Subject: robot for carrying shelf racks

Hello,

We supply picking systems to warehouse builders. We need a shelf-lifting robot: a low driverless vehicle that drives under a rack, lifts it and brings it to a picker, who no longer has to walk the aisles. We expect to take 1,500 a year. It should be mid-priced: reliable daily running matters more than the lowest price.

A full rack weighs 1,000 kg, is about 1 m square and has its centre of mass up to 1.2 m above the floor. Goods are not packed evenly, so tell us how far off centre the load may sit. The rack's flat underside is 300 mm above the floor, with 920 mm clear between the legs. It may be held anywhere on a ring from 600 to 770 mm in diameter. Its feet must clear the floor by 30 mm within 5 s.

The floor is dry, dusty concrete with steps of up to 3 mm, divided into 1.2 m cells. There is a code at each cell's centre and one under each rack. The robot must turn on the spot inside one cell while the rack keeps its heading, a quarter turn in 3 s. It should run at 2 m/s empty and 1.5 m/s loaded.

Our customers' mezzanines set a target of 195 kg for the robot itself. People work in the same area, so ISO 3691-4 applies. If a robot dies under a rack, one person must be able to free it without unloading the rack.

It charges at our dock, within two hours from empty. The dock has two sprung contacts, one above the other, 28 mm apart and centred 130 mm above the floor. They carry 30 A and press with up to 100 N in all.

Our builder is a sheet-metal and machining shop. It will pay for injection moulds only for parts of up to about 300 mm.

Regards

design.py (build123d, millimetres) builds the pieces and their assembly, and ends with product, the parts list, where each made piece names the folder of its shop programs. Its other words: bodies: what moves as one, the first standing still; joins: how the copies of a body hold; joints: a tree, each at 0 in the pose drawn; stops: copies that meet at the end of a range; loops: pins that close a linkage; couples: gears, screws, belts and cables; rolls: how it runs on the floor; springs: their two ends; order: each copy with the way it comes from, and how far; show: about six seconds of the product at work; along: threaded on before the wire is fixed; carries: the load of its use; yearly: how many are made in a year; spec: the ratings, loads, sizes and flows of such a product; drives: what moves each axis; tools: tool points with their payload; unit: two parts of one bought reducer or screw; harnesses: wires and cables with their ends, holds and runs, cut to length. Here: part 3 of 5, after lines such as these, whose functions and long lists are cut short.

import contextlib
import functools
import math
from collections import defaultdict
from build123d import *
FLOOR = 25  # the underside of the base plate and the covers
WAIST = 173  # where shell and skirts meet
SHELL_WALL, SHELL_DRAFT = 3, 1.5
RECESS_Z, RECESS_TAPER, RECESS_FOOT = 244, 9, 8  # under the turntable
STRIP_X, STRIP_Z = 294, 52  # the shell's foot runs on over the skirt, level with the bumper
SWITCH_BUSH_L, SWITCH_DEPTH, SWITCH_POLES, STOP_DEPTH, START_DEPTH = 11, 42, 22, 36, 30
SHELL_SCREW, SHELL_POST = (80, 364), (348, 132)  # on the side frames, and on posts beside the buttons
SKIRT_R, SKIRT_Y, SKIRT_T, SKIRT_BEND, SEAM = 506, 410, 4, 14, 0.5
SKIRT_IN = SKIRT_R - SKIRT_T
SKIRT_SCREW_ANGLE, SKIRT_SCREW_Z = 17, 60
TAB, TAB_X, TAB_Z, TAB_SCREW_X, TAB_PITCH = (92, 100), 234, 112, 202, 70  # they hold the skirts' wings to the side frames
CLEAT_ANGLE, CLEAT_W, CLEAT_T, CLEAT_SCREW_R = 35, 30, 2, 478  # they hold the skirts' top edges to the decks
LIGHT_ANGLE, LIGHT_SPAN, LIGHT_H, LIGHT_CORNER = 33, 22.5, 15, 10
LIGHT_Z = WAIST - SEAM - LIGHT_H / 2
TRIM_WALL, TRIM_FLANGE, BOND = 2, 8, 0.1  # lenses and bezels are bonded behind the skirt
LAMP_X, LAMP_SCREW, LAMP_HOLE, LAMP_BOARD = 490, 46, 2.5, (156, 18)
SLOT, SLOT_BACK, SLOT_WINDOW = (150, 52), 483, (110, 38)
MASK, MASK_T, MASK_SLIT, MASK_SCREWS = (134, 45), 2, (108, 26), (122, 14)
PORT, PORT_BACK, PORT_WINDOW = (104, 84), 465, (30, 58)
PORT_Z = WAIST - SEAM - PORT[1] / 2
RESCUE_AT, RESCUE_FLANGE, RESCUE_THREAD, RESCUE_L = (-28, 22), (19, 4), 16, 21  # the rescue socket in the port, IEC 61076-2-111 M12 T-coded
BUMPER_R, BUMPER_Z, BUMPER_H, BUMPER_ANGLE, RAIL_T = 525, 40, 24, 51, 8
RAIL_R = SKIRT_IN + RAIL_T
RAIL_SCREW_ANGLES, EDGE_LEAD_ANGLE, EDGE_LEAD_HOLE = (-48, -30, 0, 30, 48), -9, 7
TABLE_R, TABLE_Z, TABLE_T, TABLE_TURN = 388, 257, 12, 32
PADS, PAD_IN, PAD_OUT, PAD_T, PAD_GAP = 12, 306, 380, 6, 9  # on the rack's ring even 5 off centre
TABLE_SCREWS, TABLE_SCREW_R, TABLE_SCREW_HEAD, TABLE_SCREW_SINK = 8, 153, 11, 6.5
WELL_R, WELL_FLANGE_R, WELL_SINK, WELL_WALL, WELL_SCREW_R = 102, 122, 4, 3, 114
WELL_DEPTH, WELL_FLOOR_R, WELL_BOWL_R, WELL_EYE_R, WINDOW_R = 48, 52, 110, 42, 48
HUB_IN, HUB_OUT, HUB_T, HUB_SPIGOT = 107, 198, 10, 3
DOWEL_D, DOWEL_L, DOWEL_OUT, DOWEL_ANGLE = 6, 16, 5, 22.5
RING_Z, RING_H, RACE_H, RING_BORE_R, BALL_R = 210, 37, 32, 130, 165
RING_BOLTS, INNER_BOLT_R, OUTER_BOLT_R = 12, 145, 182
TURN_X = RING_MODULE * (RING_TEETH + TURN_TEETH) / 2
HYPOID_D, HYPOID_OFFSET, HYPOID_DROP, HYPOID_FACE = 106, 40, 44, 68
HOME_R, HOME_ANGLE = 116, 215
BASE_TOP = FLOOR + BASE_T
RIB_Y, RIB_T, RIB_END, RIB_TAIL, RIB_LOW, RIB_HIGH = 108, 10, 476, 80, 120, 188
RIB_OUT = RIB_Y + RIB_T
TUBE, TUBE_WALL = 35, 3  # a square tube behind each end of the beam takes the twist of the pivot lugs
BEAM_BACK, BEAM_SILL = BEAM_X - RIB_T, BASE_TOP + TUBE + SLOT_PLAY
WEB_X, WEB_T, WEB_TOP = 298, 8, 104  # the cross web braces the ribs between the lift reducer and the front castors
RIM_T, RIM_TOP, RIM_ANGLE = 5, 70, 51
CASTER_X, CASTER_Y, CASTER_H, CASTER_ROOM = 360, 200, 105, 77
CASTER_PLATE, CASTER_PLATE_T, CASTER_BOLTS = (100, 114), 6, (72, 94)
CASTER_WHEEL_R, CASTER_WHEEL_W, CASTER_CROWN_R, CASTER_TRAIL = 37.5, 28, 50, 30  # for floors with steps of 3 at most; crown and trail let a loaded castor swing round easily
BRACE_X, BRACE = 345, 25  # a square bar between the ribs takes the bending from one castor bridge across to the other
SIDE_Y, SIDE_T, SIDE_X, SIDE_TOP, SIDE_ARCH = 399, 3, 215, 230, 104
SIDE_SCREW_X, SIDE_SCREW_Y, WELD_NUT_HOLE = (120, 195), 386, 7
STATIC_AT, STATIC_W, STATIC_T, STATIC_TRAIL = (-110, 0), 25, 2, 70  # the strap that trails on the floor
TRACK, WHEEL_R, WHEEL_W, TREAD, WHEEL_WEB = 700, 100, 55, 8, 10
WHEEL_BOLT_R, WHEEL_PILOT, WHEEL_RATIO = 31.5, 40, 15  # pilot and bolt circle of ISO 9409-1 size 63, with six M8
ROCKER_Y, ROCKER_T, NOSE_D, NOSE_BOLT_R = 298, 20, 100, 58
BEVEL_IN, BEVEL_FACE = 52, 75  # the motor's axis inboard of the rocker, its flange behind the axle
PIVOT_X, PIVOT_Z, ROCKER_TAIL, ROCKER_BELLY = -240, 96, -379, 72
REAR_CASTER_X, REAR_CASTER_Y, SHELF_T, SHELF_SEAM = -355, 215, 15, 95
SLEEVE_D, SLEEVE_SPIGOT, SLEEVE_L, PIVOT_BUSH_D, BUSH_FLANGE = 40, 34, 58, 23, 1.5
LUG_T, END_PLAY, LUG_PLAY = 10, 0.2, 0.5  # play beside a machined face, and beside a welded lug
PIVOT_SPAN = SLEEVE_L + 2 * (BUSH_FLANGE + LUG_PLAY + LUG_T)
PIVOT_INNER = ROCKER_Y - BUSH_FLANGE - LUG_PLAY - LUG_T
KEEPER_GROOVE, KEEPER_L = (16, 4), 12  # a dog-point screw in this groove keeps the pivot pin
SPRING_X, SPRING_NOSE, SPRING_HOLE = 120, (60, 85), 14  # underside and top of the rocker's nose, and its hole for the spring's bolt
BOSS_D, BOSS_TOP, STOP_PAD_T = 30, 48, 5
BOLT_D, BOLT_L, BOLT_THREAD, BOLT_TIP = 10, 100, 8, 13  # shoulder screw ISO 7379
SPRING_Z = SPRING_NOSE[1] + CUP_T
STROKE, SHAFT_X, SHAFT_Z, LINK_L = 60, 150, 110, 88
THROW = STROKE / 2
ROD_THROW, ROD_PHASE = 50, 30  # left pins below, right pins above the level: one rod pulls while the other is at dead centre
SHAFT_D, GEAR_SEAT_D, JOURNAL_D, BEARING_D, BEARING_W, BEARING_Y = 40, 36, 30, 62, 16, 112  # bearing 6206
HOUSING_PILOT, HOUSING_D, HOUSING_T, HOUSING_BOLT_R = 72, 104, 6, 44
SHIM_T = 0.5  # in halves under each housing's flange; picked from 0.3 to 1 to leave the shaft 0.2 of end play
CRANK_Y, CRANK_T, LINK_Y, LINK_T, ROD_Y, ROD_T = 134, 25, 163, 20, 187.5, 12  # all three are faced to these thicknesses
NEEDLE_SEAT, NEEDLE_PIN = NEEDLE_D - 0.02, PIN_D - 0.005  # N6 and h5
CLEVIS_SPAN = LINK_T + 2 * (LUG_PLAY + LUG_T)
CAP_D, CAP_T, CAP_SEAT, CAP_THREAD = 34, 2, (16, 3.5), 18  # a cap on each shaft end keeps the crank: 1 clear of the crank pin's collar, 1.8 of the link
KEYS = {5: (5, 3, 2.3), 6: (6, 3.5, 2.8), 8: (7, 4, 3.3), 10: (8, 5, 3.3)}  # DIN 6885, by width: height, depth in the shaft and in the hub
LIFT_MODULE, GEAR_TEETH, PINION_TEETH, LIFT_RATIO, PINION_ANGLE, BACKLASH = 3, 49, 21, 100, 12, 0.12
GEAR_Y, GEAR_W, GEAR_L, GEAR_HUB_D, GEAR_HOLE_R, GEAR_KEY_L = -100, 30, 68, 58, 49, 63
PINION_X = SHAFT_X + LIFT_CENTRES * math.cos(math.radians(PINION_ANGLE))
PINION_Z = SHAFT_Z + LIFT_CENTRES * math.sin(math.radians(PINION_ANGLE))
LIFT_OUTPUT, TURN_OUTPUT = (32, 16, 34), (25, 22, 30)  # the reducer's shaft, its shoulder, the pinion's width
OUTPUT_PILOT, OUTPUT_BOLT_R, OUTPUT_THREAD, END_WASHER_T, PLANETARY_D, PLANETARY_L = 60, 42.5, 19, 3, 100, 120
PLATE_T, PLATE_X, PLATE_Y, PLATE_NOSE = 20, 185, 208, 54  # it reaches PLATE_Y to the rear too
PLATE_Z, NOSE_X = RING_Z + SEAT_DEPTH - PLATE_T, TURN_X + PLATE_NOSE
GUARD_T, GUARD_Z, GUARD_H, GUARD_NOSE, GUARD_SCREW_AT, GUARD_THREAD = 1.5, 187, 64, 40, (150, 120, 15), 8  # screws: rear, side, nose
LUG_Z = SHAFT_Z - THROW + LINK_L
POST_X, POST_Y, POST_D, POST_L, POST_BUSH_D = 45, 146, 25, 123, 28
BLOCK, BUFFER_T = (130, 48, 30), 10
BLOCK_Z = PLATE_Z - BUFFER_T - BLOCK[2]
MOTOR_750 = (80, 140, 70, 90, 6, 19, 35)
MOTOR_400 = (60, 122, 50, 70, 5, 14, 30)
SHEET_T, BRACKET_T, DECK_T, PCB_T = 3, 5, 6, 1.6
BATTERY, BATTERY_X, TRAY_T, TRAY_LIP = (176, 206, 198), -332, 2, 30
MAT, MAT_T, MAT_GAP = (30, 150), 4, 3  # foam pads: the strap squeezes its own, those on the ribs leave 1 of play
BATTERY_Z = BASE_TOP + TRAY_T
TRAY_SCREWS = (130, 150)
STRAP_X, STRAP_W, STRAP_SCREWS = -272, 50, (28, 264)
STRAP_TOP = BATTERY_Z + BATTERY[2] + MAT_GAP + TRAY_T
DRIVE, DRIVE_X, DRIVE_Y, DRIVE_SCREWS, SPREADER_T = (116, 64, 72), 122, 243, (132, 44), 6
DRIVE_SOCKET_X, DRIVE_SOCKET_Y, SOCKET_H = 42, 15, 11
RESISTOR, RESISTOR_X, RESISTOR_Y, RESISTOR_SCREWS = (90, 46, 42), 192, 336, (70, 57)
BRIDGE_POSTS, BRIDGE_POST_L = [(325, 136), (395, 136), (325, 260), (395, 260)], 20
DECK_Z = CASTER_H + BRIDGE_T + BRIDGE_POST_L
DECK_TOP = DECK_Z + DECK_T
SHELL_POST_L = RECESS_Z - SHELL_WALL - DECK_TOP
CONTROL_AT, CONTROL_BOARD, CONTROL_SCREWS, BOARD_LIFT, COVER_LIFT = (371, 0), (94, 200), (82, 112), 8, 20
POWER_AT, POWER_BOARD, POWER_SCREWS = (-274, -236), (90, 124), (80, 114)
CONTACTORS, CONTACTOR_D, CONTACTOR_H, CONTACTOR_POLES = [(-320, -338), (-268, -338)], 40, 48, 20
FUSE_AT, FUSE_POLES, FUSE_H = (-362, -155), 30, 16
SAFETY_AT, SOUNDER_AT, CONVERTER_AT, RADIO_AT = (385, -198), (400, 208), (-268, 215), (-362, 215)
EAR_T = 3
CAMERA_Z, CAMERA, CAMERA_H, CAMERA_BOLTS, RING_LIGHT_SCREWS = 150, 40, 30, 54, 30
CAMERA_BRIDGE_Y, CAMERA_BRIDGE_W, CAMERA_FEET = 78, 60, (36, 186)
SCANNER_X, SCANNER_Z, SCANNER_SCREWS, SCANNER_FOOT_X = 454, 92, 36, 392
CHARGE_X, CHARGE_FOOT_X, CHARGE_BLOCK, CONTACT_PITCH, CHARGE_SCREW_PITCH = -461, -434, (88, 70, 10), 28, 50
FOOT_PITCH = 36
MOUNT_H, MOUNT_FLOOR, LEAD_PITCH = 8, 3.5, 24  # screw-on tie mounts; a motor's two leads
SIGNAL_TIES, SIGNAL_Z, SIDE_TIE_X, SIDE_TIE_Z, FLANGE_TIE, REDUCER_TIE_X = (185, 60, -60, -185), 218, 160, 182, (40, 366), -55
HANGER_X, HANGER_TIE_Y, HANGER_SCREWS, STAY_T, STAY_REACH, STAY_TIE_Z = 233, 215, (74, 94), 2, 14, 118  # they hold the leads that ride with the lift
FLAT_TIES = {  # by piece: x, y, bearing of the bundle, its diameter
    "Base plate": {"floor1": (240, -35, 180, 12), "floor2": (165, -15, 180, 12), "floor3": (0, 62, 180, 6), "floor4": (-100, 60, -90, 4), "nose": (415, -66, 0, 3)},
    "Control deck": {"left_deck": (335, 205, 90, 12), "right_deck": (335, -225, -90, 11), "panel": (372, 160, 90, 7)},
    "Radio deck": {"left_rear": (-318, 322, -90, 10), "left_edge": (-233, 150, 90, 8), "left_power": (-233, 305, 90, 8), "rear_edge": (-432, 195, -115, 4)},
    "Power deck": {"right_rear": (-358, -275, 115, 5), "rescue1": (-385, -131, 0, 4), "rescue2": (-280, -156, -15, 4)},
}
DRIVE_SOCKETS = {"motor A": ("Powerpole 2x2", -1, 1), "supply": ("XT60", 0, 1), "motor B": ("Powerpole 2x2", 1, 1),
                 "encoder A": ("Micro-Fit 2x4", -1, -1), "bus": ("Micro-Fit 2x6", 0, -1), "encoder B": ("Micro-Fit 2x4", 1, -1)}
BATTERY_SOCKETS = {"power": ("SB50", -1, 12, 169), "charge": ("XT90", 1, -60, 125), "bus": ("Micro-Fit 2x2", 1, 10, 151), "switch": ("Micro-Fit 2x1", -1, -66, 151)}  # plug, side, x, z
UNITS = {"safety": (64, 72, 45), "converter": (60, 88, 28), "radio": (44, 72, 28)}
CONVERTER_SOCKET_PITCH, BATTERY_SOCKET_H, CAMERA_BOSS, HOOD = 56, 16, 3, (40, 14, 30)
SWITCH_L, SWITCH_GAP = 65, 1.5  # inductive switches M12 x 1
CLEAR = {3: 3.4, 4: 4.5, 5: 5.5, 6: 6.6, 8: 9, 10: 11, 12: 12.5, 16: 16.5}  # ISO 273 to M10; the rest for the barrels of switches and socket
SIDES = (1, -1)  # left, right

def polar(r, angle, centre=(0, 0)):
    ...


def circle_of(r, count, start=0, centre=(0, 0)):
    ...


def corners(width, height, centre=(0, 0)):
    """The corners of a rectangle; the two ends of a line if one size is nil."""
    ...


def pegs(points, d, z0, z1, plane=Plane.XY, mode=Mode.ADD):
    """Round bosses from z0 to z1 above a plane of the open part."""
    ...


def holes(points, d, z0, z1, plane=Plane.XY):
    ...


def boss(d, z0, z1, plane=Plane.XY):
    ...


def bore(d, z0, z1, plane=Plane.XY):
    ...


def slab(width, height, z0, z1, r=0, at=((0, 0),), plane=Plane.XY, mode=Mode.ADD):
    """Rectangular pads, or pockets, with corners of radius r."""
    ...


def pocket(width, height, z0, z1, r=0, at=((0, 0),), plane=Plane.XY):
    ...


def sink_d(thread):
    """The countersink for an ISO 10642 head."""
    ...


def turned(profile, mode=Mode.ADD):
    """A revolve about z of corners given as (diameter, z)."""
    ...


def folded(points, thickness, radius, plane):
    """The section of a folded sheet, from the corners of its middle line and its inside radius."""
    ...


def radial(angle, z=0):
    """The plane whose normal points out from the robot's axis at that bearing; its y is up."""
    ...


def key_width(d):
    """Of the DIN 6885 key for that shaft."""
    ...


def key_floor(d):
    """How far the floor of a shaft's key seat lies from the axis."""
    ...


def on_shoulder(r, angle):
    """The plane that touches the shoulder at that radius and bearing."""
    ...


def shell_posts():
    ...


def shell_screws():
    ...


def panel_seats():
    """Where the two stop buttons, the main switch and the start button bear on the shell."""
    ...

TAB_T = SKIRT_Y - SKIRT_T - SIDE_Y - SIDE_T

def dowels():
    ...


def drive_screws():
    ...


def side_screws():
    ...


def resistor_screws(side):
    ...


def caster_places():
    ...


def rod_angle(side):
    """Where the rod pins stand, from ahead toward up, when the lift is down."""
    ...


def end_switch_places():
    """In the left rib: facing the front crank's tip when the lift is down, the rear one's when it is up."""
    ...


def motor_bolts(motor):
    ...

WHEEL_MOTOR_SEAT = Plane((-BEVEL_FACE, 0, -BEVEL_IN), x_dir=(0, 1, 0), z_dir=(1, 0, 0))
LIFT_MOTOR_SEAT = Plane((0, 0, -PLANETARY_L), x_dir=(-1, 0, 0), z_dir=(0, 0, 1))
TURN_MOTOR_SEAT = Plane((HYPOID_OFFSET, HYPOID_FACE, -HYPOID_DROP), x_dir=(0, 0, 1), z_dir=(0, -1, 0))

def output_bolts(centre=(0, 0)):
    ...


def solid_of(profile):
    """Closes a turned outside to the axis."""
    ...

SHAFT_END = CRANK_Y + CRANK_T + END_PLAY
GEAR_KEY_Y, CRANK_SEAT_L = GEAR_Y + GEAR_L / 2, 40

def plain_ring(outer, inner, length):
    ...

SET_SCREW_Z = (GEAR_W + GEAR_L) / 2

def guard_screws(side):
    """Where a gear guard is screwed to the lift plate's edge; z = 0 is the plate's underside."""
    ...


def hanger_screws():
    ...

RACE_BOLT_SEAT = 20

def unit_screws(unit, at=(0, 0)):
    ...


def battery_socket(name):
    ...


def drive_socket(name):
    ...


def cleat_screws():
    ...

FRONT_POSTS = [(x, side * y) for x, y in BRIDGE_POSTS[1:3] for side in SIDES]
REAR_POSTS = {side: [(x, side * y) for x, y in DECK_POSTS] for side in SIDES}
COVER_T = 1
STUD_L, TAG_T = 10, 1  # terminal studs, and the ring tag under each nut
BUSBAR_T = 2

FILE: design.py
def make_charge_bracket():
    web, foot = CHARGE_X + BRACKET_T / 2, BASE_TOP + BRACKET_T / 2
    with BuildPart() as bracket:
        extrude(folded([(web, WAIST + 32), (web, foot), (CHARGE_FOOT_X + 10, foot)], BRACKET_T, BRACKET_T, Plane.XZ), CHARGE_BLOCK[0] / 2, both=True)
        holes([(RESCUE_AT[0], PORT_Z + RESCUE_AT[1])], CLEAR[RESCUE_THREAD], CHARGE_X, CHARGE_X + BRACKET_T, Plane.YZ)
        pocket(*PORT_WINDOW, CHARGE_X, CHARGE_X + BRACKET_T, 4, [(0, PORT_Z)], Plane.YZ)
        holes(corners(CHARGE_SCREW_PITCH, 0, (0, PORT_Z)), 5, CHARGE_X, CHARGE_X + BRACKET_T, Plane.YZ)
        holes(corners(0, FOOT_PITCH, (CHARGE_FOOT_X, 0)), CLEAR[5], BASE_TOP, BASE_TOP + BRACKET_T)
    return bracket.part


def make_contact_block():
    width, height, thickness = CHARGE_BLOCK
    with BuildPart() as block:
        slab(width, height, 0, thickness)
        holes(corners(CHARGE_SCREW_PITCH, 0), CLEAR[5], 0, thickness)
        holes(corners(0, CONTACT_PITCH), CLEAR[6], 0, thickness)
        holes([RESCUE_AT], CLEAR[RESCUE_THREAD], 0, thickness)
    return block.part


def make_rescue_socket():
    d, face = RESCUE_FLANGE
    with BuildPart() as part:
        turned(solid_of([*shank(RESCUE_THREAD, RESCUE_L), (RESCUE_THREAD, 0), (d, 0), (d, face)]))
        bore(12, face - 9, face)
        pegs(circle_of(2.9, 4, 45), 1.5, face - 9, face - 3)
    return part.part


CONTACT_PROFILE = [(4.6, -24), (6, -23.3), (6, 0), (18, 0), (18, 22), (14, 24)]


def make_charge_contact():
    with BuildPart() as contact:
        turned(solid_of(CONTACT_PROFILE))
    return contact.part


def make_inductive_switch():
    with BuildPart() as switch:
        turned(solid_of([(10, -SWITCH_L), (10, 5 - SWITCH_L), (12, 5 - SWITCH_L), (12, 0)]))
    return switch.part


def make_tie_mount():
    """A saddle: the tie passes under its two bridges, over the screw's head."""
    with BuildPart() as mount:
        slab(16, 14, 0, MOUNT_H, 1)
        pocket(16, 9, MOUNT_FLOOR, MOUNT_H)
        pocket(5.5, 14, MOUNT_FLOOR, MOUNT_H - 1.2)
        bore(CLEAR[4], 0, MOUNT_FLOOR)
    return mount.part


# ======== Fasteners


def hexagon(across_flats, z0, z1, mode=Mode.ADD):
    with BuildSketch(Plane.XY.offset(z0)) as outline:
        RegularPolygon(across_flats / 2, 6, major_radius=False)
    extrude(outline.sketch, z1 - z0, mode=mode)


def hex_socket(across_flats, top, depth):
    hexagon(across_flats, top - depth, top, Mode.SUBTRACT)


def shank(d, length):
    return [(0.8 * d, -length), (d, 0.1 * d - length)]


def make_cap_screw(d, length):
    head, key_size = {3: (5.5, 2.5), 4: (7, 3), 5: (8.5, 4), 6: (10, 5), 8: (13, 6), 10: (16, 8)}[d]
    with BuildPart() as screw:
        turned(solid_of([*shank(d, length), (d, 0), (head, 0), (head, 0.9 * d), (0.9 * head, d)]))
        hex_socket(key_size, d, 0.55 * d)
    return screw.part


def make_button_screw(d, length):
    head, key_size = {4: (7.6, 2.5), 5: (9.5, 3), 8: (14, 5)}[d]
    with BuildPart() as screw:
        turned(solid_of([*shank(d, length), (d, 0), (head, 0), (head, 0.55 * d)]))
        fillet(screw.edges().sort_by(Axis.Z)[-1], 0.45 * d)
        hex_socket(key_size, 0.55 * d, 0.33 * d)
    return screw.part


def make_sunk_screw(d, length):
    with BuildPart() as screw:
        turned(solid_of([*shank(d, length), (d, (d - sink_d(d)) / 2), (sink_d(d), 0)]))
        hex_socket({4: 2.5, 6: 4, 8: 5, 10: 6}[d], 0, 0.44 * d)
    return screw.part


def make_shell_washer():
    return plain_ring(15, 5.3, 1)


def make_cable_bush():
    with BuildPart() as bush:
        turned([(4.6, -2), (10, -2), (10, 0), (EDGE_LEAD_HOLE + 0.4, 0), (EDGE_LEAD_HOLE + 0.4, 11.5), (EDGE_LEAD_HOLE - 0.6, 12.5), (4.6, 12.5)])
    return bush.part


def make_set_screw(d, length):
    with BuildPart() as screw:
        turned(solid_of([*shank(d, length), (d, 0)]))
        hex_socket(d / 2, 0, d / 2)
    return screw.part


def make_tapping_screw(length):
    with BuildPart() as screw:
        turned(solid_of([(0.4, -length), (2.2, 1.8 - length), (2.2, 0), (4.2, 0), (4.2, 1.1), (2.8, 1.8)]))
        pocket(2, 0.5, 0.8, 1.8)
        pocket(0.5, 2, 0.8, 1.8)
    return screw.part


NUTS = {4: (7, 3.2), 5: (8, 4.7), 6: (10, 5.2), 12: (18, 6), 16: (19, 4), 22: (26, 4)}


def make_nut(d):
    with BuildPart() as nut:
        hexagon(NUTS[d][0], 0, NUTS[d][1])
        bore(d, 0, NUTS[d][1])
    return nut.part


WELD_NUT_H, WELD_NUT_PILOT = 4, 0.7


def make_weld_nut():
    with BuildPart() as nut:
        hexagon(10, 0, WELD_NUT_H - WELD_NUT_PILOT)
        boss(WELD_NUT_HOLE - 0.1, -WELD_NUT_PILOT, 0)
        bore(5, -WELD_NUT_PILOT, WELD_NUT_H)
    return nut.part


def make_spacer(d, length):
    with BuildPart() as spacer:
        hexagon(d + 2.5 if d < 5 else 8, 0, length)
        boss(d, -d - 3, 0)
        bore(d, length - 2 * d, length)
    return spacer.part


# ======== Where each copy sits, what it moves with, and the order of assembly

PLACES, BODIES, JOINS, ORDER = defaultdict(list), defaultdict(list, frame=[]), [], []
OPEN_STEPS = [ORDER]
ABOVE, FLIP = (0, 0, 1), Rot(180, 0, 0)


def copy_of(piece, place, body="frame"):
    PLACES[piece].append(place)
    BODIES[body].append(f"{piece}-{len(PLACES[piece])}")
    return BODIES[body][-1]


def rounded(vector):
    return [round(v, 4) + 0 for v in vector]


def put(copies, way, travel, *further):
    """Further moves lead on, outward, from the end of the first."""
    route = {"path": [rounded(Vector(way) * travel), *map(list, further)]} if further else {"from": rounded(way), "travel": travel}
    OPEN_STEPS[-1].append({"put": copies, **route})


def fit(piece, place, body="frame", way=None, travel=40, *further, **joins):
    """Puts one copy in, along its own z unless a way is given. joins: kind=copies."""
    name = copy_of(piece, place, body)
    put([name], way or place.z_axis.direction, travel, *further)
    for kind, others in joins.items():
        JOINS.extend([name, other, kind] for other in ([others] if isinstance(others, str) else others))
    return name


def fasten(piece, place, points=((0, 0),), z=0, body="frame", from_below=False, travel=None):
    """Screws, nuts or spacers at points of a face that lies z above a place."""
    places = [place * Pos(x, y, z) * (FLIP if from_below else Location()) for x, y in points]
    names = [copy_of(piece, p, body) for p in places]
    put(names, places[0].z_axis.direction, travel or (float(piece.rpartition("x")[2]) + 2 if "screw" in piece and "x" in piece else 14))
    return names


@contextlib.contextmanager
def group(name, way=ABOVE, travel=260, *further):
    """What is fitted inside is built aside, and then put in as one."""
    OPEN_STEPS.append([])
    yield
    steps = OPEN_STEPS.pop()
    OPEN_STEPS[-1].append({"group": name, "steps": steps})
    put([f"@{name}"], way, travel, *further)


def outward(side, x, y, z):
    """A place at y from the middle on that side, with its z pointing out."""
    return Pos(x, side * y, z) * Rot(-90 * side, 0, 0)


def across(x, y, z, angle=90):
    """A place with its z along +y, and its x at that angle from ahead toward up."""
    ahead, up = polar(1, angle)
    return Plane((x, y, z), x_dir=(ahead, 0, up), z_dir=(0, 1, 0)).location


def upright(side, y, thickness, x=0, z=0):
    """For a plate that stands fore and aft, from y outward on that side: its x points ahead and its y up."""
    return Pos(x, side * (y + thickness / 2) + thickness / 2, z) * Rot(90, 0, 0)


def athwart(x):
    """For a plate that stands across the robot, from x forward: its x points left and its y up."""
    return Plane.YZ.offset(x).location


def handed(side, bottom, top):
    """For a flat piece that is drawn for the left side, and lies upside down on the right."""
    return Pos(0, 0, bottom) if side > 0 else Pos(0, 0, top) * FLIP


HAND, END = {1: "left", -1: "right"}, {1: "front", -1: "rear"}
NUMBERED_SIDES = list(enumerate(SIDES, 1))
HALF_TURN = {1: Rot(0, 0, 0), -1: Rot(0, 0, 180)}
CLEVIS_INNER = LINK_Y - LUG_PLAY - LUG_T


def fit_caster(k, body, screw):
    x, y = caster_places()[k - 1]
    top = Pos(x, y, CASTER_H)
    put([copy_of("Caster plate", top, body), copy_of("Caster fork", top, f"caster {k}"), copy_of("Caster wheels", across(x - CASTER_TRAIL, y, CASTER_WHEEL_R), f"caster wheels {k}")], (0, 0, -1), CASTER_H)
    fasten(screw, top, corners(*CASTER_BOLTS), -CASTER_PLATE_T, body, from_below=True)


def spring_axis(side, z):
    return [SPRING_X, side * (ROCKER_Y + ROCKER_T / 2), z]


def build_frame():
    base, ribs, blocks = fit("Base plate", Pos(0, 0, FLOOR)), [], {}
    for side in SIDES:  # MAG fillet welds; two mandrels through the bearing seats hold the ribs in line
        ribs.append(fit(f"{HAND[side].title()} rib", upright(side, RIB_Y, RIB_T), way=ABOVE, weld=base))
    fit("Cross web", athwart(WEB_X), way=ABOVE, travel=160, weld=[base, *ribs])
    fit("Bridge brace", outward(1, BRACE_X, -RIB_Y, RIB_LOW - BRACE / 2), way=ABOVE, travel=60, weld=ribs)
    beam = fit("Cross beam", athwart(BEAM_BACK), way=ABOVE, travel=100, weld=[base, *ribs])
    for side, rib_name in zip(SIDES, ribs):
        fit("Caster bridge", Pos(CASTER_X, side * CASTER_Y, CASTER_H) * HALF_TURN[side], travel=100, weld=[base, rib_name])
        blocks[side] = fit("Guide block", HALF_TURN[side] * Pos(0, POST_Y, BLOCK_Z), weld=rib_name)
        tube = fit("Beam tube", outward(side, BEAM_BACK - TUBE / 2, RIB_OUT, BASE_TOP + TUBE / 2), way=ABOVE, travel=100, weld=[base, beam, rib_name])
        for y in (PIVOT_INNER, PIVOT_INNER + PIVOT_SPAN - LUG_T):
            fit("Pivot lug", upright(side, y, LUG_T, PIVOT_X, PIVOT_Z), way=ABOVE, travel=60, weld=[base, beam, tube])
        fit("Stop boss", Pos(*spring_axis(side, BASE_TOP)), weld=base)
        for x, y in REAR_POSTS[side]:
            fit("Deck post", Pos(x, y, BASE_TOP), weld=base)
    for end in SIDES:
        rim = fit("End rim", HALF_TURN[end], way=(end, 0, 0), travel=200, weld=base)
        fit("Towing block", HALF_TURN[end], weld=[base, rim])
    for k, side in NUMBERED_SIDES:
        for x, y in corners(2 * POST_X, 0, (0, side * POST_Y)):
            fit("Guide bush", Pos(x, y, BLOCK_Z), press=blocks[side])
            fit("Buffer ring", Pos(x, y, BLOCK_Z + BLOCK[2]), glue=blocks[side])
        fit("Stop pad", Pos(*spring_axis(side, BOSS_TOP)), glue=f"Stop boss-{k}")
        fit_caster(k, "frame", "Cap screw M10x16")
    under = Pos(*STATIC_AT, FLOOR)  # the coat is masked here, at the earth screw, and under the drives and their resistors
    fit("Static strap", under, way=(0, 0, -1), travel=10)
    fasten("Shell washer", under, z=-STATIC_T, from_below=True)
    fasten("Button screw M5x10", under, z=-STATIC_T - 1, from_below=True)


def fit_motor(watts, seat, body, rotor_body):
    motor = MOTOR_750 if watts == 750 else MOTOR_400
    put([copy_of(f"Stator {watts}", seat, body), copy_of(f"Rotor {watts}", seat, rotor_body)], -seat.z_axis.direction, motor[6] + 3)
    fasten(f"Cap screw M{motor[4]}x20", seat, motor_bolts(motor), -10, body, from_below=True, travel=motor[1] + 15)


def fit_pinion(piece, place, output, body):
    """Both open gear pairs are brushed with adhesive gear grease here, and at each service."""
    _, shoulder, width = output
    fit(piece, place * Pos(0, 0, shoulder), body)
    fit("End washer", place * Pos(0, 0, shoulder + width), body, travel=10)
    fasten("Button screw M8x20", place, z=shoulder + width + END_WASHER_T, body=body)


def fit_switch(face, near, far, body="frame", stay=False):
    """An inductive switch in a plate whose faces lie near and far behind its own."""
    fit("Inductive switch", face, body, travel=SWITCH_L)
    fit("Nut M12", face * Pos(0, 0, -near), body, travel=near + 2)
    if stay:
        fit("Lead stay", face * Pos(0, 0, -far), body, -face.z_axis.direction)
    fit("Nut M12", face * Pos(0, 0, -far - stay * STAY_T) * FLIP, body, travel=SWITCH_L - far + 2)


def fit_lug_pin(side, x):
    """A headed pin through a pair of the lift table's lugs, with its circlip and its set screw."""
    outer = CLEVIS_INNER + CLEVIS_SPAN
    name = fit("Lug pin", outward(side, x, outer, LUG_Z) * FLIP, "lift", (0, side, 0), 70, (0, 0, 120))
    fit("Circlip 20", outward(side, x, CLEVIS_INNER - 2 * LUG_PLAY, LUG_Z) * FLIP, "lift", travel=6, snap=name)
    inward = -math.copysign(1, x)
    fit("Set screw M5x8", Pos(x + inward * (NEEDLE_PIN / 2 + 8), side * (outer - LUG_T / 2), LUG_Z) * Rot(0, 90 * inward, 0), "lift", None, 24, (0, side * 50, 0), (0, 0, 120))


def fit_key(piece, d, x, y, side, body):
    """Tapped into its seat, which faces ahead or back."""
    fit(piece, Pos(x + side * key_floor(d), y, SHAFT_Z) * Rot(0, 90 * side, 0), body, travel=10)

def build_lift_drive():
    face = across(PINION_X, -RIB_OUT, PINION_Z, 0)
    mesh = PINION_ANGLE + 180 + (PINION_ANGLE - 180) * GEAR_TEETH / PINION_TEETH + 180 / PINION_TEETH
    output, seat = across(PINION_X, -RIB_OUT, PINION_Z, mesh), face * LIFT_MOTOR_SEAT.location
    put([copy_of("Lift reducer", face), copy_of("Lift output", output, "lift pinion"), copy_of("Lift input", seat, "lift rotor")], (0, -1, 0), 55)
    fasten("Sunk screw M8x25", face, output_bolts(), RIB_T)
    fit_motor(750, seat, "frame", "lift rotor")
    fit_pinion("Lift pinion", output, LIFT_OUTPUT, "lift pinion")
    for end in SIDES:
        x, body = end * SHAFT_X, f"{END[end]} shaft"
        if end > 0:  # one arm holds the gear by its hub, while the other pushes the shaft in up to its shoulder
            fit("Lift gear", across(x, GEAR_Y, SHAFT_Z, 180), body, (0, 1, 0), 45, (0, 0, 200))
        with group(body, (0, 1, 0), 2 * (CRANK_Y + CRANK_T)):
            shaft = fit("Cross shaft", across(x, 0, SHAFT_Z, 180), body)
            if end > 0:
                fit_key("Gear key", GEAR_SEAT_D, x, GEAR_KEY_Y, -1, body)
        if end > 0:
            key_top = key_floor(GEAR_SEAT_D) + KEYS[key_width(GEAR_SEAT_D)][0]
            fasten("Set screw M6x8", Pos(x - key_top - 8, GEAR_Y + SET_SCREW_Z, SHAFT_Z) * Rot(0, -90, 0), body=body)
        for side in SIDES:
            flange, bearing = outward(side, x, RIB_OUT + SHIM_T, SHAFT_Z), outward(side, x, BEARING_Y, SHAFT_Z)
            with group(f"{END[end]} {HAND[side]} bearing", (0, side, 0), 60):
                housing = fit("Bearing housing", flange)
                rings = [copy_of("Bearing outer ring", bearing), copy_of("Bearing inner ring", bearing, body)]
                put(rings, (0, -side, 0), 25)
                put([copy_of("Housing shim", flange * Pos(0, 0, -SHIM_T) * turn) for turn in HALF_TURN.values()], (0, -side, 0), 15)
            JOINS.extend([[rings[0], housing, "press"], [rings[1], shaft, "press"]])  # the inner ring is a j5 push fit between shoulder and spacer
            fasten("Cap screw M8x16", flange, circle_of(HOUSING_BOLT_R, 4, 45), HOUSING_T, travel=60)
    for x, z in end_switch_places():
        fit_switch(outward(1, x, CRANK_Y - SWITCH_GAP, z), CRANK_Y - SWITCH_GAP - RIB_OUT, CRANK_Y - SWITCH_GAP - RIB_Y)


def build_linkage(side):
    out = (0, side, 0)
    flat = lambda x, y, thickness, z, angle: across(x, side * (y + thickness / 2) - thickness / 2, z, angle)
    clip = lambda x, y, z, body, on: fit("Circlip 20", outward(side, x, y + END_PLAY, z) * Rot(0, 0, -90 * side), body, travel=6, snap=on)
    aside, rod_pins = (0, 0, 200), {}
    rod_x, rod_z = polar(ROD_THROW, rod_angle(side), (0, SHAFT_Z))
    for end in SIDES:
        x, shaft, link = end * SHAFT_X, f"{END[end]} shaft", f"{END[end]} {HAND[side]} link"
        fit("Crank spacer", outward(side, x, BEARING_Y + BEARING_W, SHAFT_Z), shaft)
        for way in SIDES:
            fit_key("Crank key", JOURNAL_D, x, side * (CRANK_Y + CRANK_T / 2), way, shaft)
        with group(f"{END[end]} {HAND[side]} crank", out, 30, aside):
            web = fit(f"{HAND[side].title()} crank", flat(x, CRANK_Y, CRANK_T, SHAFT_Z, 0), shaft)
            lift_pin = fit("Crank pin", outward(side, x, CRANK_Y, SHAFT_Z - THROW), shaft, press=web)
            rod_pins[end] = fit("Rod pin", outward(side, x + rod_x, CRANK_Y, rod_z), shaft, press=web)
        fit("Shaft cap", outward(side, x, SHAFT_END, SHAFT_Z), shaft, travel=50)
        fasten("Sunk screw M6x16", outward(side, x, SHAFT_END, SHAFT_Z), z=CAP_T, body=shaft)
        with group(link, out, 30):
            bar = fit("Lift link", flat(x, LINK_Y, LINK_T, LUG_Z - LINK_L / 2, 90), link)
            for z in (LUG_Z - LINK_L, LUG_Z):
                fit("Link bearing", outward(side, x, LINK_Y, z), link, press=bar)
        clip(x, LINK_Y + LINK_T, SHAFT_Z - THROW, shaft, lift_pin)
    rod = f"{HAND[side]} rod"
    with group(rod, out, 16.5, aside):
        bar = fit("Coupling rod", flat(rod_x, ROD_Y, ROD_T, rod_z, 0), rod)
        for end in SIDES:
            fit("Rod bearing", outward(side, end * SHAFT_X + rod_x, ROD_Y, rod_z), rod, press=bar)
    for end in SIDES:
        clip(end * SHAFT_X + rod_x, ROD_Y + ROD_T, rod_z, f"{END[end]} shaft", rod_pins[end])


def build_lift_table():
    plate, face, turned_to = Pos(0, 0, PLATE_Z), Pos(TURN_X, 0, PLATE_Z), Rot(0, 0, TABLE_TURN)
    seat, (home_x, home_y) = face * TURN_MOTOR_SEAT.location, polar(HOME_R, HOME_ANGLE)
    with group("lift table", travel=150):
        deck_plate = fit("Lift plate", plate, "lift")
        for x, y in corners(2 * SHAFT_X, 2 * CLEVIS_INNER + LUG_T) + corners(2 * SHAFT_X, 2 * (CLEVIS_INNER + CLEVIS_SPAN) - LUG_T):
            fit("Lift lug", Pos(x, y) * HALF_TURN[-1 if x > 0 else 1] * across(0, -LUG_T / 2, LUG_Z, 0), "lift", (0, 0, -1), weld=deck_plate)  # MAG fillet welds
        for x, y in corners(2 * POST_X, 2 * POST_Y):  # pressed in to 1 under the ring's seat
            fit("Guide post", Pos(x, y, RING_Z - 1 - POST_L), "lift", (0, 0, -1), press=deck_plate)
        put([copy_of("Turn reducer", face, "lift"), copy_of("Turn output", face, "turn pinion"), copy_of("Turn input", seat, "turn rotor")], (0, 0, -1), 55)
        fasten("Sunk screw M8x35", face, output_bolts(), PLATE_T, "lift")
        fit("Lead hanger", athwart(HANGER_X), "lift", travel=10)
        for edge in hanger_screws():
            fasten("Button screw M4x10", plate * edge.location, z=SHEET_T, body="lift")
        fit_motor(400, seat, "lift", "turn rotor")
        for lead, offset in LEADS.items():
            mount(f"hanger_{lead}", (HANGER_X + SHEET_T, HANGER_TIE_Y, PLATE_Z - HYPOID_DROP - offset), LEFT, 6, AHEAD, "lift")
        fit_switch(Pos(home_x, home_y, HOME_Z), HOME_Z - PLATE_Z - PLATE_T, HOME_Z - PLATE_Z, "lift", stay=True)
        mount("stay", (home_x - STAY_REACH, home_y, STAY_TIE_Z), ABOVE, 4, AHEAD, "lift")
    for side in SIDES:
        for end in SIDES:
            fit_lug_pin(side, end * SHAFT_X)
    ring, hub = Pos(0, 0, RING_Z), Pos(0, 0, RING_Z + RING_H) * turned_to
    put([copy_of("Inner race", ring, "lift"), copy_of("Geared race", ring * turned_to, "turntable")], ABOVE, 40)
    fasten("Cap screw M10x35", ring, circle_of(INNER_BOLT_R, RING_BOLTS), RACE_BOLT_SEAT, "lift")
    fit_pinion("Turn pinion", face, TURN_OUTPUT, "turn pinion")
    with group("hub", travel=40):
        hub_ring = fit("Hub ring", hub, "turntable")
        for x, y in dowels():
            fit("Dowel", hub * Pos(x, y, HUB_T + DOWEL_OUT - DOWEL_L), "turntable", press=hub_ring)
        fasten("Cap screw M6x10", hub, [polar(HOME_R, HOME_ANGLE - TABLE_TURN)], -HUB_SPIGOT, "turntable", from_below=True)  # the home switch's target
    fasten("Sunk screw M10x25", hub, circle_of(OUTER_BOLT_R, RING_BOLTS), HUB_T, "turntable")
    for side in SIDES:
        fit("Gear guard", Pos(0, 0, GUARD_Z + GUARD_H / 2) * (FLIP if side < 0 else Location()), "lift", ABOVE, 80)
        for edge in guard_screws(side):
            fasten("Button screw M4x8", plate * edge.location, z=GUARD_T, body="lift")


HOME_Z = RING_Z + RING_H - HUB_SPIGOT - 6 - SWITCH_GAP


def wheel_motor_seat(side):
    return Pos(0, side * (ROCKER_Y - BEVEL_IN), WHEEL_R + BEVEL_IN) * WHEEL_MOTOR_SEAT.location


def build_wheel_drive(k, side):
    rocker, wheel, rotor_body = (f"{HAND[side]} {part}" for part in ("rocker", "wheel", "rotor"))
    axle, seat = outward(side, 0, ROCKER_Y, WHEEL_R), wheel_motor_seat(side)
    pivot, rim = outward(side, PIVOT_X, ROCKER_Y, PIVOT_Z), outward(side, 0, (TRACK - WHEEL_W) / 2, WHEEL_R)
    outer = PIVOT_INNER + PIVOT_SPAN
    with group(f"{HAND[side]} bogie"):
        arm = fit("Rocker plate", upright(side, ROCKER_Y, ROCKER_T), rocker)
        sleeve = fit("Rocker sleeve", pivot, rocker, weld=arm)  # MAG fillet weld, on the wheel's side only
        fit("Caster shelf", Pos(REAR_CASTER_X, side * REAR_CASTER_Y) * handed(side, CASTER_H, CASTER_H + SHELF_T), rocker, (0, -side, 0), weld=arm)  # MAG, a V on top and a fillet below
        for end in (FLIP, Pos(0, 0, SLEEVE_L)):
            fit("Pivot bush", pivot * end, rocker, press=sleeve)
        fit_caster(k + 2, rocker, "Cap screw M10x20")
        put([copy_of("Wheel reducer", axle, rocker), copy_of("Wheel flange", axle, wheel), copy_of("Wheel input", seat, rotor_body)], (0, -side, 0), 80)
        fasten("Cap screw M6x30", axle, circle_of(NOSE_BOLT_R, 8, 22.5), ROCKER_T, rocker)
        fit_motor(750, seat, rocker, rotor_body)
        with group(wheel, (0, side, 0), 70):
            hub = fit("Wheel hub", rim, wheel)
            fit("Tread", rim, wheel, travel=60, overmould=hub)  # moulded onto the blasted and primed hub, not slid on
        fasten("Cap screw M8x20", rim, circle_of(WHEEL_BOLT_R, 6), WHEEL_W, wheel)
    fit("Pivot pin", outward(side, PIVOT_X, outer, PIVOT_Z) * FLIP, way=(0, side, 0), travel=PIVOT_SPAN + 10)
    fit("Keeper screw", Pos(PIVOT_X, side * (outer - LUG_T / 2), PIVOT_Z + KEEPER_GROOVE[0] / 2 + KEEPER_L))
    fit("Spring seat", Pos(*spring_axis(side, SPRING_NOSE[1])), rocker)
    fit("Wheel spring", Pos(*spring_axis(side, SPRING_Z)), rocker)
    fit("Spring seat", Pos(*spring_axis(side, BOSS_TOP + BOLT_L)) * FLIP, way=ABOVE)
    fit("Spring bolt", Pos(*spring_axis(side, BOSS_TOP)), travel=BOLT_L + BOLT_TIP + 2)  # with the nose on its pad, a push of 50 N starts the thread


def drive_place(side):
    return Pos(DRIVE_X, side * DRIVE_Y, BASE_TOP + SPREADER_T)


BATTERY_PLACE = Pos(BATTERY_X, 0, BATTERY_Z)
CAMERA_PLACES = [Pos(0, 0, CAMERA_Z + SHEET_T), Pos(0, 0, CAMERA_Z) * FLIP]
CHARGE_PLACE = Plane.YZ.offset(CHARGE_X + BRACKET_T).location * Pos(0, PORT_Z, 0)


def build_resistors():
    for side in SIDES:
        fit("Braking resistor", Pos(RESISTOR_X, side * RESISTOR_Y, BASE_TOP), travel=100)
        fasten("Cap screw M4x8", Pos(0, 0, BASE_TOP), resistor_screws(side), EAR_T)


def build_battery_seat():
    fit("Battery tray", Pos(BATTERY_X, 0, BASE_TOP), travel=120)
    fasten("Cap screw M5x8", Pos(0, 0, BASE_TOP), corners(*TRAY_SCREWS, (BATTERY_X, 0)), TRAY_T)
    for side in SIDES:
        fit("Battery pad", outward(-side, BATTERY_X, -RIB_Y, RIB_TAIL - MAT[0] / 2 - 2) * Rot(0, 0, 90), travel=20, glue=f"{HAND[side].title()} rib-1")


def build_battery():
    fit("Battery", BATTERY_PLACE, travel=220)
    with group("strap", travel=140):
        strap = fit("Battery strap", Pos(STRAP_X, 0, 0))
        fit("Battery pad", Pos(STRAP_X, 0, STRAP_TOP - TRAY_T) * FLIP, travel=140, glue=strap)
    fasten("Cap screw M4x8", Pos(STRAP_X, 0, DECK_TOP), corners(*STRAP_SCREWS), TRAY_T)


def build_electrics():
    base, decks = Pos(0, 0, BASE_TOP), Pos(0, 0, DECK_TOP)
    for side in SIDES:
        with group(f"{HAND[side]} side frame", (0, side, 0), 60):
            frame = fit("Side frame", HALF_TURN[side] * Pos(0, SIDE_Y, 0))
            for x, y in corners(2 * SHELL_SCREW[0], 0, (0, side * SHELL_SCREW[1])):
                fit("Weld nut", Pos(x, y, RECESS_Z - SHELL_WALL - SIDE_T) * FLIP, travel=10, weld=frame)  # projection-welded
            build_side_ties(side)
    fasten("Cap screw M6x10", base, side_screws(), SIDE_T, travel=220)
    for side in SIDES:
        fit("Heat spreader", Pos(DRIVE_X, side * DRIVE_Y, BASE_TOP), travel=220)
        fit("Servo drive", drive_place(side), travel=220)
    fasten("Cap screw M5x16", base, drive_screws(), SPREADER_T + EAR_T + 1)
    with group("scanner"):
        fit("Scanner bracket", Location())
        fit("Scanner", Pos(SCANNER_X, 0, SCANNER_Z))
        fasten("Cap screw M4x12", Pos(SCANNER_X, 0, SCANNER_Z), corners(SCANNER_SCREWS, SCANNER_SCREWS), -BRACKET_T, from_below=True)
    with group("charging port"):
        fit("Charge bracket", Location())
        fit("Contact block", CHARGE_PLACE)  # rigid: the dock's contacts are sprung
        fasten("Cap screw M5x16", CHARGE_PLACE, corners(CHARGE_SCREW_PITCH, 0), CHARGE_BLOCK[2])
        fit("Rescue socket", CHARGE_PLACE * Pos(*RESCUE_AT, -BRACKET_T) * FLIP)
        fasten("Nut M16", CHARGE_PLACE, [RESCUE_AT], CHARGE_BLOCK[2])
        for x, y in corners(0, CONTACT_PITCH):
            fit("Charge contact", CHARGE_PLACE * Pos(x, y) * FLIP)
        for z in (0, NUTS[6][1] + TAG_T):
            fasten("Nut M6", CHARGE_PLACE, corners(0, CONTACT_PITCH), CHARGE_BLOCK[2] + z)
    for x in (SCANNER_FOOT_X, CHARGE_FOOT_X):
        fasten("Cap screw M5x10", base, corners(0, FOOT_PITCH, (x, 0)), BRACKET_T)
    fasten(f"Spacer M5x{BRIDGE_POST_L}", Pos(0, 0, DECK_Z - BRIDGE_POST_L), FRONT_POSTS)
    for piece, posts in (("Control deck", FRONT_POSTS), ("Radio deck", REAR_POSTS[1]), ("Power deck", REAR_POSTS[-1])):
        fit(piece, Pos(0, 0, DECK_Z), travel=120)
        fasten("Button screw M5x14", decks, posts)
    fasten(f"Spacer M5x{SHELL_POST_L}", decks, shell_posts())
    units = [("Safety controller", "safety", SAFETY_AT), ("Sounder", "sounder", SOUNDER_AT), ("Converter", "converter", CONVERTER_AT), ("Radio", "radio", RADIO_AT), ("Main fuse", "fuse", FUSE_AT)]
    for piece, unit, at in units + [("Contactor", "contactor", at) for at in CONTACTORS]:
        fit(piece, decks * Pos(*at), travel=100)
        fasten("Cap screw M4x10", decks, unit_screws(unit, at), EAR_T)
    (x1, y), (x2, _) = CONTACTORS
    fit("Busbar", decks * Pos((x1 + x2) / 2, y, CONTACTOR_H))
    fasten("Nut M5", decks, [(x1 + CONTACTOR_POLES / 2, y), (x2 - CONTACTOR_POLES / 2, y)], CONTACTOR_H + BUSBAR_T)
    fasten("Nut M5", decks, [(x1 - CONTACTOR_POLES / 2, y), (x2 + CONTACTOR_POLES / 2, y)], CONTACTOR_H + TAG_T)
    fasten("Nut M5", decks, corners(FUSE_POLES, 0, FUSE_AT), FUSE_H + TAG_T)
    power, control = corners(*POWER_SCREWS, POWER_AT), corners(*CONTROL_SCREWS, CONTROL_AT)
    fasten("Spacer M3x8", decks, power + control)
    fit("Power board", decks * Pos(*POWER_AT, BOARD_LIFT), travel=100)
    fasten("Cap screw M3x6", decks, power, BOARD_LIFT + PCB_T)
    fit("Control board", decks * Pos(*CONTROL_AT, BOARD_LIFT), travel=100)
    fasten("Spacer M3x20", decks, control, BOARD_LIFT + PCB_T)
    fit("Control cover", decks * Pos(*CONTROL_AT, BOARD_LIFT + PCB_T + COVER_LIFT), travel=80)
    fasten("Cap screw M3x6", decks, control, BOARD_LIFT + PCB_T + COVER_LIFT + COVER_T)


def build_cameras():
    fit("Camera window", Pos(0, 0, BASE_TOP), travel=200, glue="Base plate-1")
    with group("cameras"):
        fit("Camera bridge", Location())
        for place in CAMERA_PLACES:
            fit("Camera", place)
        fasten("Cap screw M4x16", CAMERA_PLACES[0], corners(0, CAMERA_BOLTS), EAR_T)
        fasten("Nut M4", CAMERA_PLACES[1], corners(0, CAMERA_BOLTS), EAR_T)
        for place in CAMERA_PLACES:
            fit("Ring light", place * Pos(0, 0, CAMERA_H + CAMERA_BOSS))
            fasten("Cap screw M3x6", place, corners(RING_LIGHT_SCREWS, RING_LIGHT_SCREWS), CAMERA_H + CAMERA_BOSS + PCB_T)
    fasten("Cap screw M5x8", Pos(0, 0, BASE_TOP), corners(*CAMERA_FEET), SHEET_T)


def build_end(end):
    turn, ahead = HALF_TURN[end], (end, 0, 0)
    with group(f"{END[end]} skirt", ahead, 300):
        panel = fit(f"{END[end].title()} skirt", turn)
        piece, opening = ("Scanner bezel", SLOT) if end > 0 else ("Port bezel", PORT)
        fit(piece, turn * Pos(0, 0, WAIST - SEAM - opening[1] / 2), way=(-end, 0, 0), glue=panel)
        if end > 0:
            back = athwart(SLOT_BACK) * Pos(0, WAIST - SEAM - SLOT[1] / 2)
            fit("Scanner mask", back)
            fasten("Tapping screw 2.2x9.5", back, corners(*MASK_SCREWS), MASK_T)
        for side in SIDES:  # caps, tabs and cleats are bonded with methacrylate, in a jig
            fit("Bumper cap", turn * handed(side, FLOOR, STRIP_Z), way=(0, side * end, 0), glue=panel)
            fit("Skirt tab", turn * outward(side, TAB_X, SIDE_Y + SIDE_T, TAB_Z), way=(0, -side * end, 0), glue=panel)
            cleat = turn * Rot(0, 0, side * CLEAT_ANGLE) * Pos(CLEAT_SCREW_R, 0, DECK_TOP)
            fit("Skirt cleat", cleat, way=-cleat.x_axis.direction, glue=panel)
            light = turn * Rot(0, 0, side * LIGHT_ANGLE) * Pos(0, 0, LIGHT_Z)
            back = light * Plane.YZ.offset(LAMP_X - PCB_T).location
            fit("Lens", light, way=-light.x_axis.direction, glue=panel)
            fit("Lamp board", back, way=-light.x_axis.direction)
            fasten("Tapping screw 2.2x13", back, corners(2 * LAMP_SCREW, 0), from_below=True)
    for side in SIDES:
        fasten("Button screw M5x10", turn * radial(side * SKIRT_SCREW_ANGLE, SKIRT_SCREW_Z).location, z=SKIRT_R)
        fasten("Sunk screw M4x8", turn * outward(side, TAB_SCREW_X, SIDE_Y + SIDE_T, TAB_Z), corners(0, TAB_PITCH), TAB_T)
    fasten("Button screw M4x8", turn * Pos(0, 0, DECK_TOP), cleat_screws()[:2], CLEAT_T)
    rail = fit("Bumper rail", turn * Pos(0, 0, BUMPER_Z), way=ahead, travel=200)
    for angle in RAIL_SCREW_ANGLES:
        fasten("Sunk screw M4x12", turn * radial(angle, BUMPER_Z).location, z=RAIL_R - BOND)
    fit("Cable bush", turn * radial(EDGE_LEAD_ANGLE, BUMPER_Z).offset(SKIRT_IN - RIM_T).location, way=(*polar(-end, EDGE_LEAD_ANGLE), 0), travel=15, press=f"End rim-{SIDES.index(end) + 1}")
    fit("Safety edge", turn * Pos(0, 0, BUMPER_Z), way=ahead, travel=200, glue=rail)


def build_top():
    *stops, switch, start = [seat.location for seat in panel_seats()]
    with group("shell"):
        fit("Shell", Location())
        for piece, seat, hollow in [("Stop button", seat, 0) for seat in stops] + [("Start button", start, 0.37)]:  # the start button's nut spans the shell's curve
            fit(piece, seat)
            fit("Nut M22", seat * Pos(0, 0, -SHELL_WALL - hollow) * FLIP)
        put([copy_of("Switch plate", switch), copy_of("Switch knob", switch, "main switch")], switch.z_axis.direction, 30)
        fit("Switch body", switch, way=-switch.z_axis.direction)
    fasten("Shell washer", Pos(0, 0, RECESS_Z), shell_screws())
    fasten("Button screw M5x12", Pos(0, 0, RECESS_Z), shell_screws(), 1)
    table = Pos(0, 0, TABLE_Z) * Rot(0, 0, TABLE_TURN)
    with group("turntable", travel=40):
        plate = fit("Table plate", table, "turntable")
        for k in range(PADS):
            fit("Pad", table * Pos(0, 0, TABLE_T) * Rot(0, 0, 360 * (k + 0.5) / PADS), "turntable", travel=10, glue=plate)
    fasten("Cap screw M6x16", table, circle_of(TABLE_SCREW_R, TABLE_SCREWS), TABLE_T - TABLE_SCREW_SINK, "turntable")
    well = table * Pos(0, 0, TABLE_T - WELL_SINK + WELL_WALL)
    with group("camera well", travel=60):
        bowl = fit("Camera well", well, "turntable")
        fit("Camera window", well * Pos(0, 0, -WELL_DEPTH), "turntable", travel=60, glue=bowl)
    fasten("Button screw M4x10", well, circle_of(WELL_SCREW_R, 4), body="turntable")


# ======== Wiring

PAIR, DATA_CABLE, SCANNER_CABLE, DRIVE_CABLE = (f"{cores}x0.14 screened cable" for cores in (2, 4, 8, 10))  # each screen's drain wire is on the net CHASSIS
SENSOR_CABLE, WIRE = "3x0.14 robot cable", "AWG24"
LAMP_NETS, CAMERA_NETS, CAN_NETS = "+24V LAMP_BLUE LAMP_RED", "+24V GND CAMERA_A CAMERA_B CHASSIS", "CAN_H CAN_L CHASSIS"
DRIVE_NETS, SCANNER_NETS = "+24V GND CAN_H CAN_L BRAKES_{0} RELEASE STO_A STO_B SAFE COOL_{0} CHASSIS", "SCAN_A SCAN_B FIELD_1 FIELD_2 FIELD_3"
LOOMS = {  # each plug of the control board: its pins, its fused rail, and what it reaches, with wire, nets and amps
    "J1": (16, "A", [("converter", "AWG20", "+24V_IN GND", 3.6), ("radio", DATA_CABLE, "+24V GND RADIO_A RADIO_B CHASSIS", 0.15), ("battery", PAIR, CAN_NETS, 0.05),
                     ("lamp", WIRE, LAMP_NETS, 0.04), ("edge", WIRE, "EDGE_REAR GND", 0.01)]),
    "J2": (12, "C", [("shell", WIRE, "STOP_A1 STOP_A2 STOP_B1 STOP_B2 +24V START", 0.01), ("sounder", WIRE, "+24V SOUNDER", 0.05), ("lamp", WIRE, LAMP_NETS, 0.04)]),
    "J3": (18, "A", [("coil1", WIRE, "K1 GND +24V", 0.17), ("coil2", WIRE, "K2 GND MIRROR", 0.17), ("shell", WIRE, "STOP_A2 STOP_A3 STOP_B2 STOP_B3", 0.01),
                     ("front_lamp", WIRE, LAMP_NETS, 0.04), ("rear_lamp", WIRE, LAMP_NETS, 0.04), ("rescue", WIRE, "RELEASE", 0.9)]),
    "J4": (20, "B", [("safety", WIRE, f"STO_A STO_B SAFE MIRROR STOP_A3 STOP_B3 COOL_L COOL_R STOP_A1 STOP_B1 START LOWERED RAISED EDGE_REAR EDGE_FRONT {SCANNER_NETS}", 0.02)]),
    "J5": (24, "C", [("earth", "AWG18", "CHASSIS", 0), ("up_camera", DATA_CABLE, CAMERA_NETS, 0.13), ("down_camera", DATA_CABLE, CAMERA_NETS, 0.13), ("up_light", WIRE, "+24V LIGHT_UP", 0.04),
                     ("down_light", WIRE, "+24V LIGHT_DOWN", 0.04), *[(unit, SENSOR_CABLE, f"+24V GND {unit.upper()}", 0.02) for unit in ("lowered", "raised", "home")]]),
    "J6": (12, "C", [("scanner", SCANNER_CABLE, f"+24V GND SCAN_WARN {SCANNER_NETS} CHASSIS", 0.17), ("edge", WIRE, "EDGE_FRONT GND", 0.01)]),
    "J8": (14, "B", [("relay", WIRE, "BRAKES_R BRAKES_L K1 K2", 0.9), ("relay", PAIR, CAN_NETS, 0.05), ("relay", WIRE, "FEED_R FEED_L +24V GND", 0.9)]),
    "J9": (14, "A", [("drive", DRIVE_CABLE, DRIVE_NETS.format("L"), 0.9)]),
    "J10": (12, "A", [("drive", DRIVE_CABLE, DRIVE_NETS.format("R"), 0.9)]),
}
M8_PINS = {"camera": "13245", **dict.fromkeys(("lowered", "raised", "home"), "134")}  # IEC 61076-2-104
COLOURS = "white yellow green blue grey violet orange brown pink".split()
LETTERED = "by its lead's length and a lettered sleeve"
HARNESSES = []


def loom_pins(plug):
    """Unit, its pin, net, wire and amps, for each pin of a plug of the control board in turn."""
    _, rail, rows = LOOMS[plug]
    pins = {unit: iter(M8_PINS.get(unit.rpartition("_")[2], range(1, 25))) for unit, *_ in rows}
    return [(unit, str(next(pins[unit])), f"+24V_{rail}" if net == "+24V" else net, kind, 0 if net == "CHASSIS" else amps) for unit, kind, nets, amps in rows for net in nets.split()]


def harness(name, after, ends, holds, runs, wires=(), cables=()):
    HARNESSES.append({"name": name, "after": after, "ends": ends, "holds": holds, "runs": runs, "wires": list(wires), "cables": list(cables)})


def loom(name, plugs, after, ends, holds, runs, links=()):
    """links: wires between two of its units, which don't reach the board."""
    wires, cores = list(links), defaultdict(list)
    for plug in plugs:
        for k, (unit, pin, net, kind, amps) in enumerate(loom_pins(plug), 1):
            colour = "red" if net.startswith("+") else {"GND": "black", "CHASSIS": "green-yellow"}.get(net, COLOURS[k % len(COLOURS)])
            if "cable" in kind:
                cores[plug, unit, kind].append([net, str(k), pin, colour, amps])
            else:
                far = "+24V" if net.startswith("+") else "LIGHT" if net.startswith("LIGHT") else net  # its name on a lamp's board
                wires.append([f"{net}>{far}" if "board" in ends[unit] and far != net else net, f"{plug}.{k}", f"{unit}.{pin}", f"{kind} {colour}", amps])
    cables = [{"kind": kind, "from": plug, "to": unit, "cores": rows} for (plug, unit, kind), rows in cores.items()]
    harness(name, after, {**{plug: on_board("Control board-1", plug, keyed=LETTERED) for plug in plugs}, **ends}, holds, runs, wires, cables)


def on_board(copy, ref="J1", **more):
    return {"board": copy, "ref": ref, **more}


def on_unit(copy, by, at, out, row=None, **more):
    """A harness's end, given in the unit's own coordinates."""
    piece, _, number = copy.rpartition("-")
    frame = Plane(PLACES[piece][int(number) - 1])
    turned_to = lambda v: rounded(frame.from_local_coords(Vector(v)) - frame.origin)
    return {"on": copy, "by": by, "at": rounded(frame.from_local_coords(Vector(at))), "out": turned_to(out), **({"row": turned_to(row)} if row else {}), **more}


def in_socket(copy, plug, foot, height=SOCKET_H, **more):
    return on_unit(copy, plug, foot.offset(height).origin, foot.z_dir, foot.x_dir, **more)


def on_drive(side, name):
    return in_socket(f"Servo drive-{SIDES.index(side) + 1}", DRIVE_SOCKETS[name][0], drive_socket(name), keyed=LETTERED)


def on_battery(name):
    return in_socket("Battery-1", BATTERY_SOCKETS[name][0], battery_socket(name), BATTERY_SOCKET_H)


def on_top(copy, unit, plug, x=0, y=0):
    return in_socket(copy, plug, Plane((x, y, UNITS[unit][2])))


def on_button(copy, depth, pitch):
    return on_unit(copy, "spade 2.8", (0, 0, -depth), BELOW, AHEAD, pitch=pitch)


def edge_lead(end, loom_name):
    """A safety edge's short lead, which gets its plug inside the skirt. Gives the loom's end that mates with it."""
    edge, name, angle = f"Safety edge-{SIDES.index(end) + 1}", f"{END[end].title()} edge lead", EDGE_LEAD_ANGLE + 90 - 90 * end
    plug = lambda way, mate: {"by": "JST SM 2", "at": rounded((*polar(EDGE_PLUG_R, angle), BUMPER_Z)), "out": rounded((*polar(way, angle), 0)), "mates": mate}
    lead = on_unit(edge, "lead", polar(RAIL_R + BOND, EDGE_LEAD_ANGLE), polar(-1, EDGE_LEAD_ANGLE))
    cores = [[f"EDGE_{END[end].upper()}", "1", "1", "brown", 0.01], ["GND", "2", "2", "black", 0.01]]
    harness(name, edge, {"edge": lead, "plug": {**plug(1, f"{loom_name}.edge"), "fitted_in_place": True}}, {}, [["edge", 28, "plug"]], cables=[{"kind": "2x0.14 cable", "from": "edge", "to": "plug", "cores": cores}])
    return plug(-1, f"{name}.plug")


def shell_lead(end, loom_name, other, nets):
    """The lead of the two controls at one end of the shell, long enough to lift the shell clear before it is unplugged. Gives the loom's end that mates with it."""
    name, at = f"{END[end].title()} shell lead", lambda x, y, z: [end * x, end * y, z]
    plug = lambda way, mate: {"by": "Micro-Fit 2x3", "at": at(*SHELL_PLUG), "out": [0, way * end, 0], "mates": mate}
    ends = {"stop": on_button(f"Stop button-{SIDES.index(end) + 1}", STOP_DEPTH, 5), "other": other, "plug": plug(-1, f"{loom_name}.shell")}
    fork = on_shoulder(*SHELL_FORK).offset(-SHELL_WALL - 2.5)
    holds = {"fork": {"by": "glue", "on": "Shell-1", **breakout(rounded(at(*fork.origin)), at(*fork.x_dir))}}
    runs = [braided("plug", 300, at(438, 10, 186), at(438, -35, 205), at(438, 20, 228), "fork"), ["fork", 190, at(432, 160, 212), at(420, 185, 172), "stop"], ["fork", 270, at(425, 212, 205), at(375, 245, 172), "other"]]
    pins = [f"stop.{k}" for k in (1, 2, 3, 4)] + ["other.1", "other.2"]
    harness(name, "@shell", ends, holds, runs, [[net, f"plug.{k}", pin, f"{WIRE} {COLOURS[k]}", 0.01] for k, (net, pin) in enumerate(zip(nets, pins), 1)])
    return plug(1, f"{name}.plug")


def breakout(at, along):
    return {"at": list(at), "along": rounded(Vector(along).normalized())}


def braided(*via):
    return {"via": list(via), "cover": "braid"}


AHEAD, BACK, LEFT, RIGHT, BELOW = (1, 0, 0), (-1, 0, 0), (0, 1, 0), (0, -1, 0), (0, 0, -1)
LEADS = {"motor": LEAD_PITCH / 2, "encoder": -LEAD_PITCH / 2}
EDGE_PLUG_R, SHELL_PLUG, SHELL_FORK = 470, (438, 95, 184), (440, 13)
TIES, TIE_SCREWS = {}, {}

def mount(name, at, along, bundle, up=ABOVE, body="frame"):
    """Screws a tie mount on, for a bundle of that diameter."""
    seat = Plane(at, x_dir=along, z_dir=up)
    TIES[name] = {"tie": fit("Tie mount", seat.location, body, travel=10), **breakout(rounded(seat.offset(MOUNT_H + bundle / 2).origin), along)}
    TIE_SCREWS[name], = fasten(f"Button screw M4x{6 if up == BELOW else 8}", seat.location, z=MOUNT_FLOOR, body=body)


def last_mount():
    return TIE_SCREWS["right_beam"]


def ties(*names):
    return {name: TIES[name] for name in names}


def build_flat_ties(*pieces):
    for piece in pieces:
        for name, (x, y, bearing, bundle) in FLAT_TIES[piece].items():
            mount(name, (x, y, BASE_TOP if piece == "Base plate" else DECK_TOP), (*polar(1, bearing), 0), bundle)


def build_side_ties(side):
    hand, wall, inward = HAND[side], side * SIDE_Y, (0, -side, 0)
    for n, x in enumerate(SIGNAL_TIES, 1):
        mount(f"{hand}_signal{n}", (x, wall, SIGNAL_Z), BACK, 11 if side > 0 else 9, inward)
    mount(f"{hand}_wall", (-SIDE_TIE_X, wall, SIDE_TIE_Z + LEAD_PITCH / 2), AHEAD, 8, inward)
    for lead, way, bundle in (("supply", 1, 8), ("bus", -1, 6)):
        mount(f"{hand}_{lead}", (-way * FLANGE_TIE[0], side * FLANGE_TIE[1], RECESS_Z - SHELL_WALL - SIDE_T), (2 if way > 0 else -1, -side, 0), bundle, BELOW)
    if side > 0:
        for lead, offset in LEADS.items():
            mount(f"turn_{lead}", (SIDE_TIE_X, wall, SIDE_TIE_Z - offset), BACK, 7, inward)
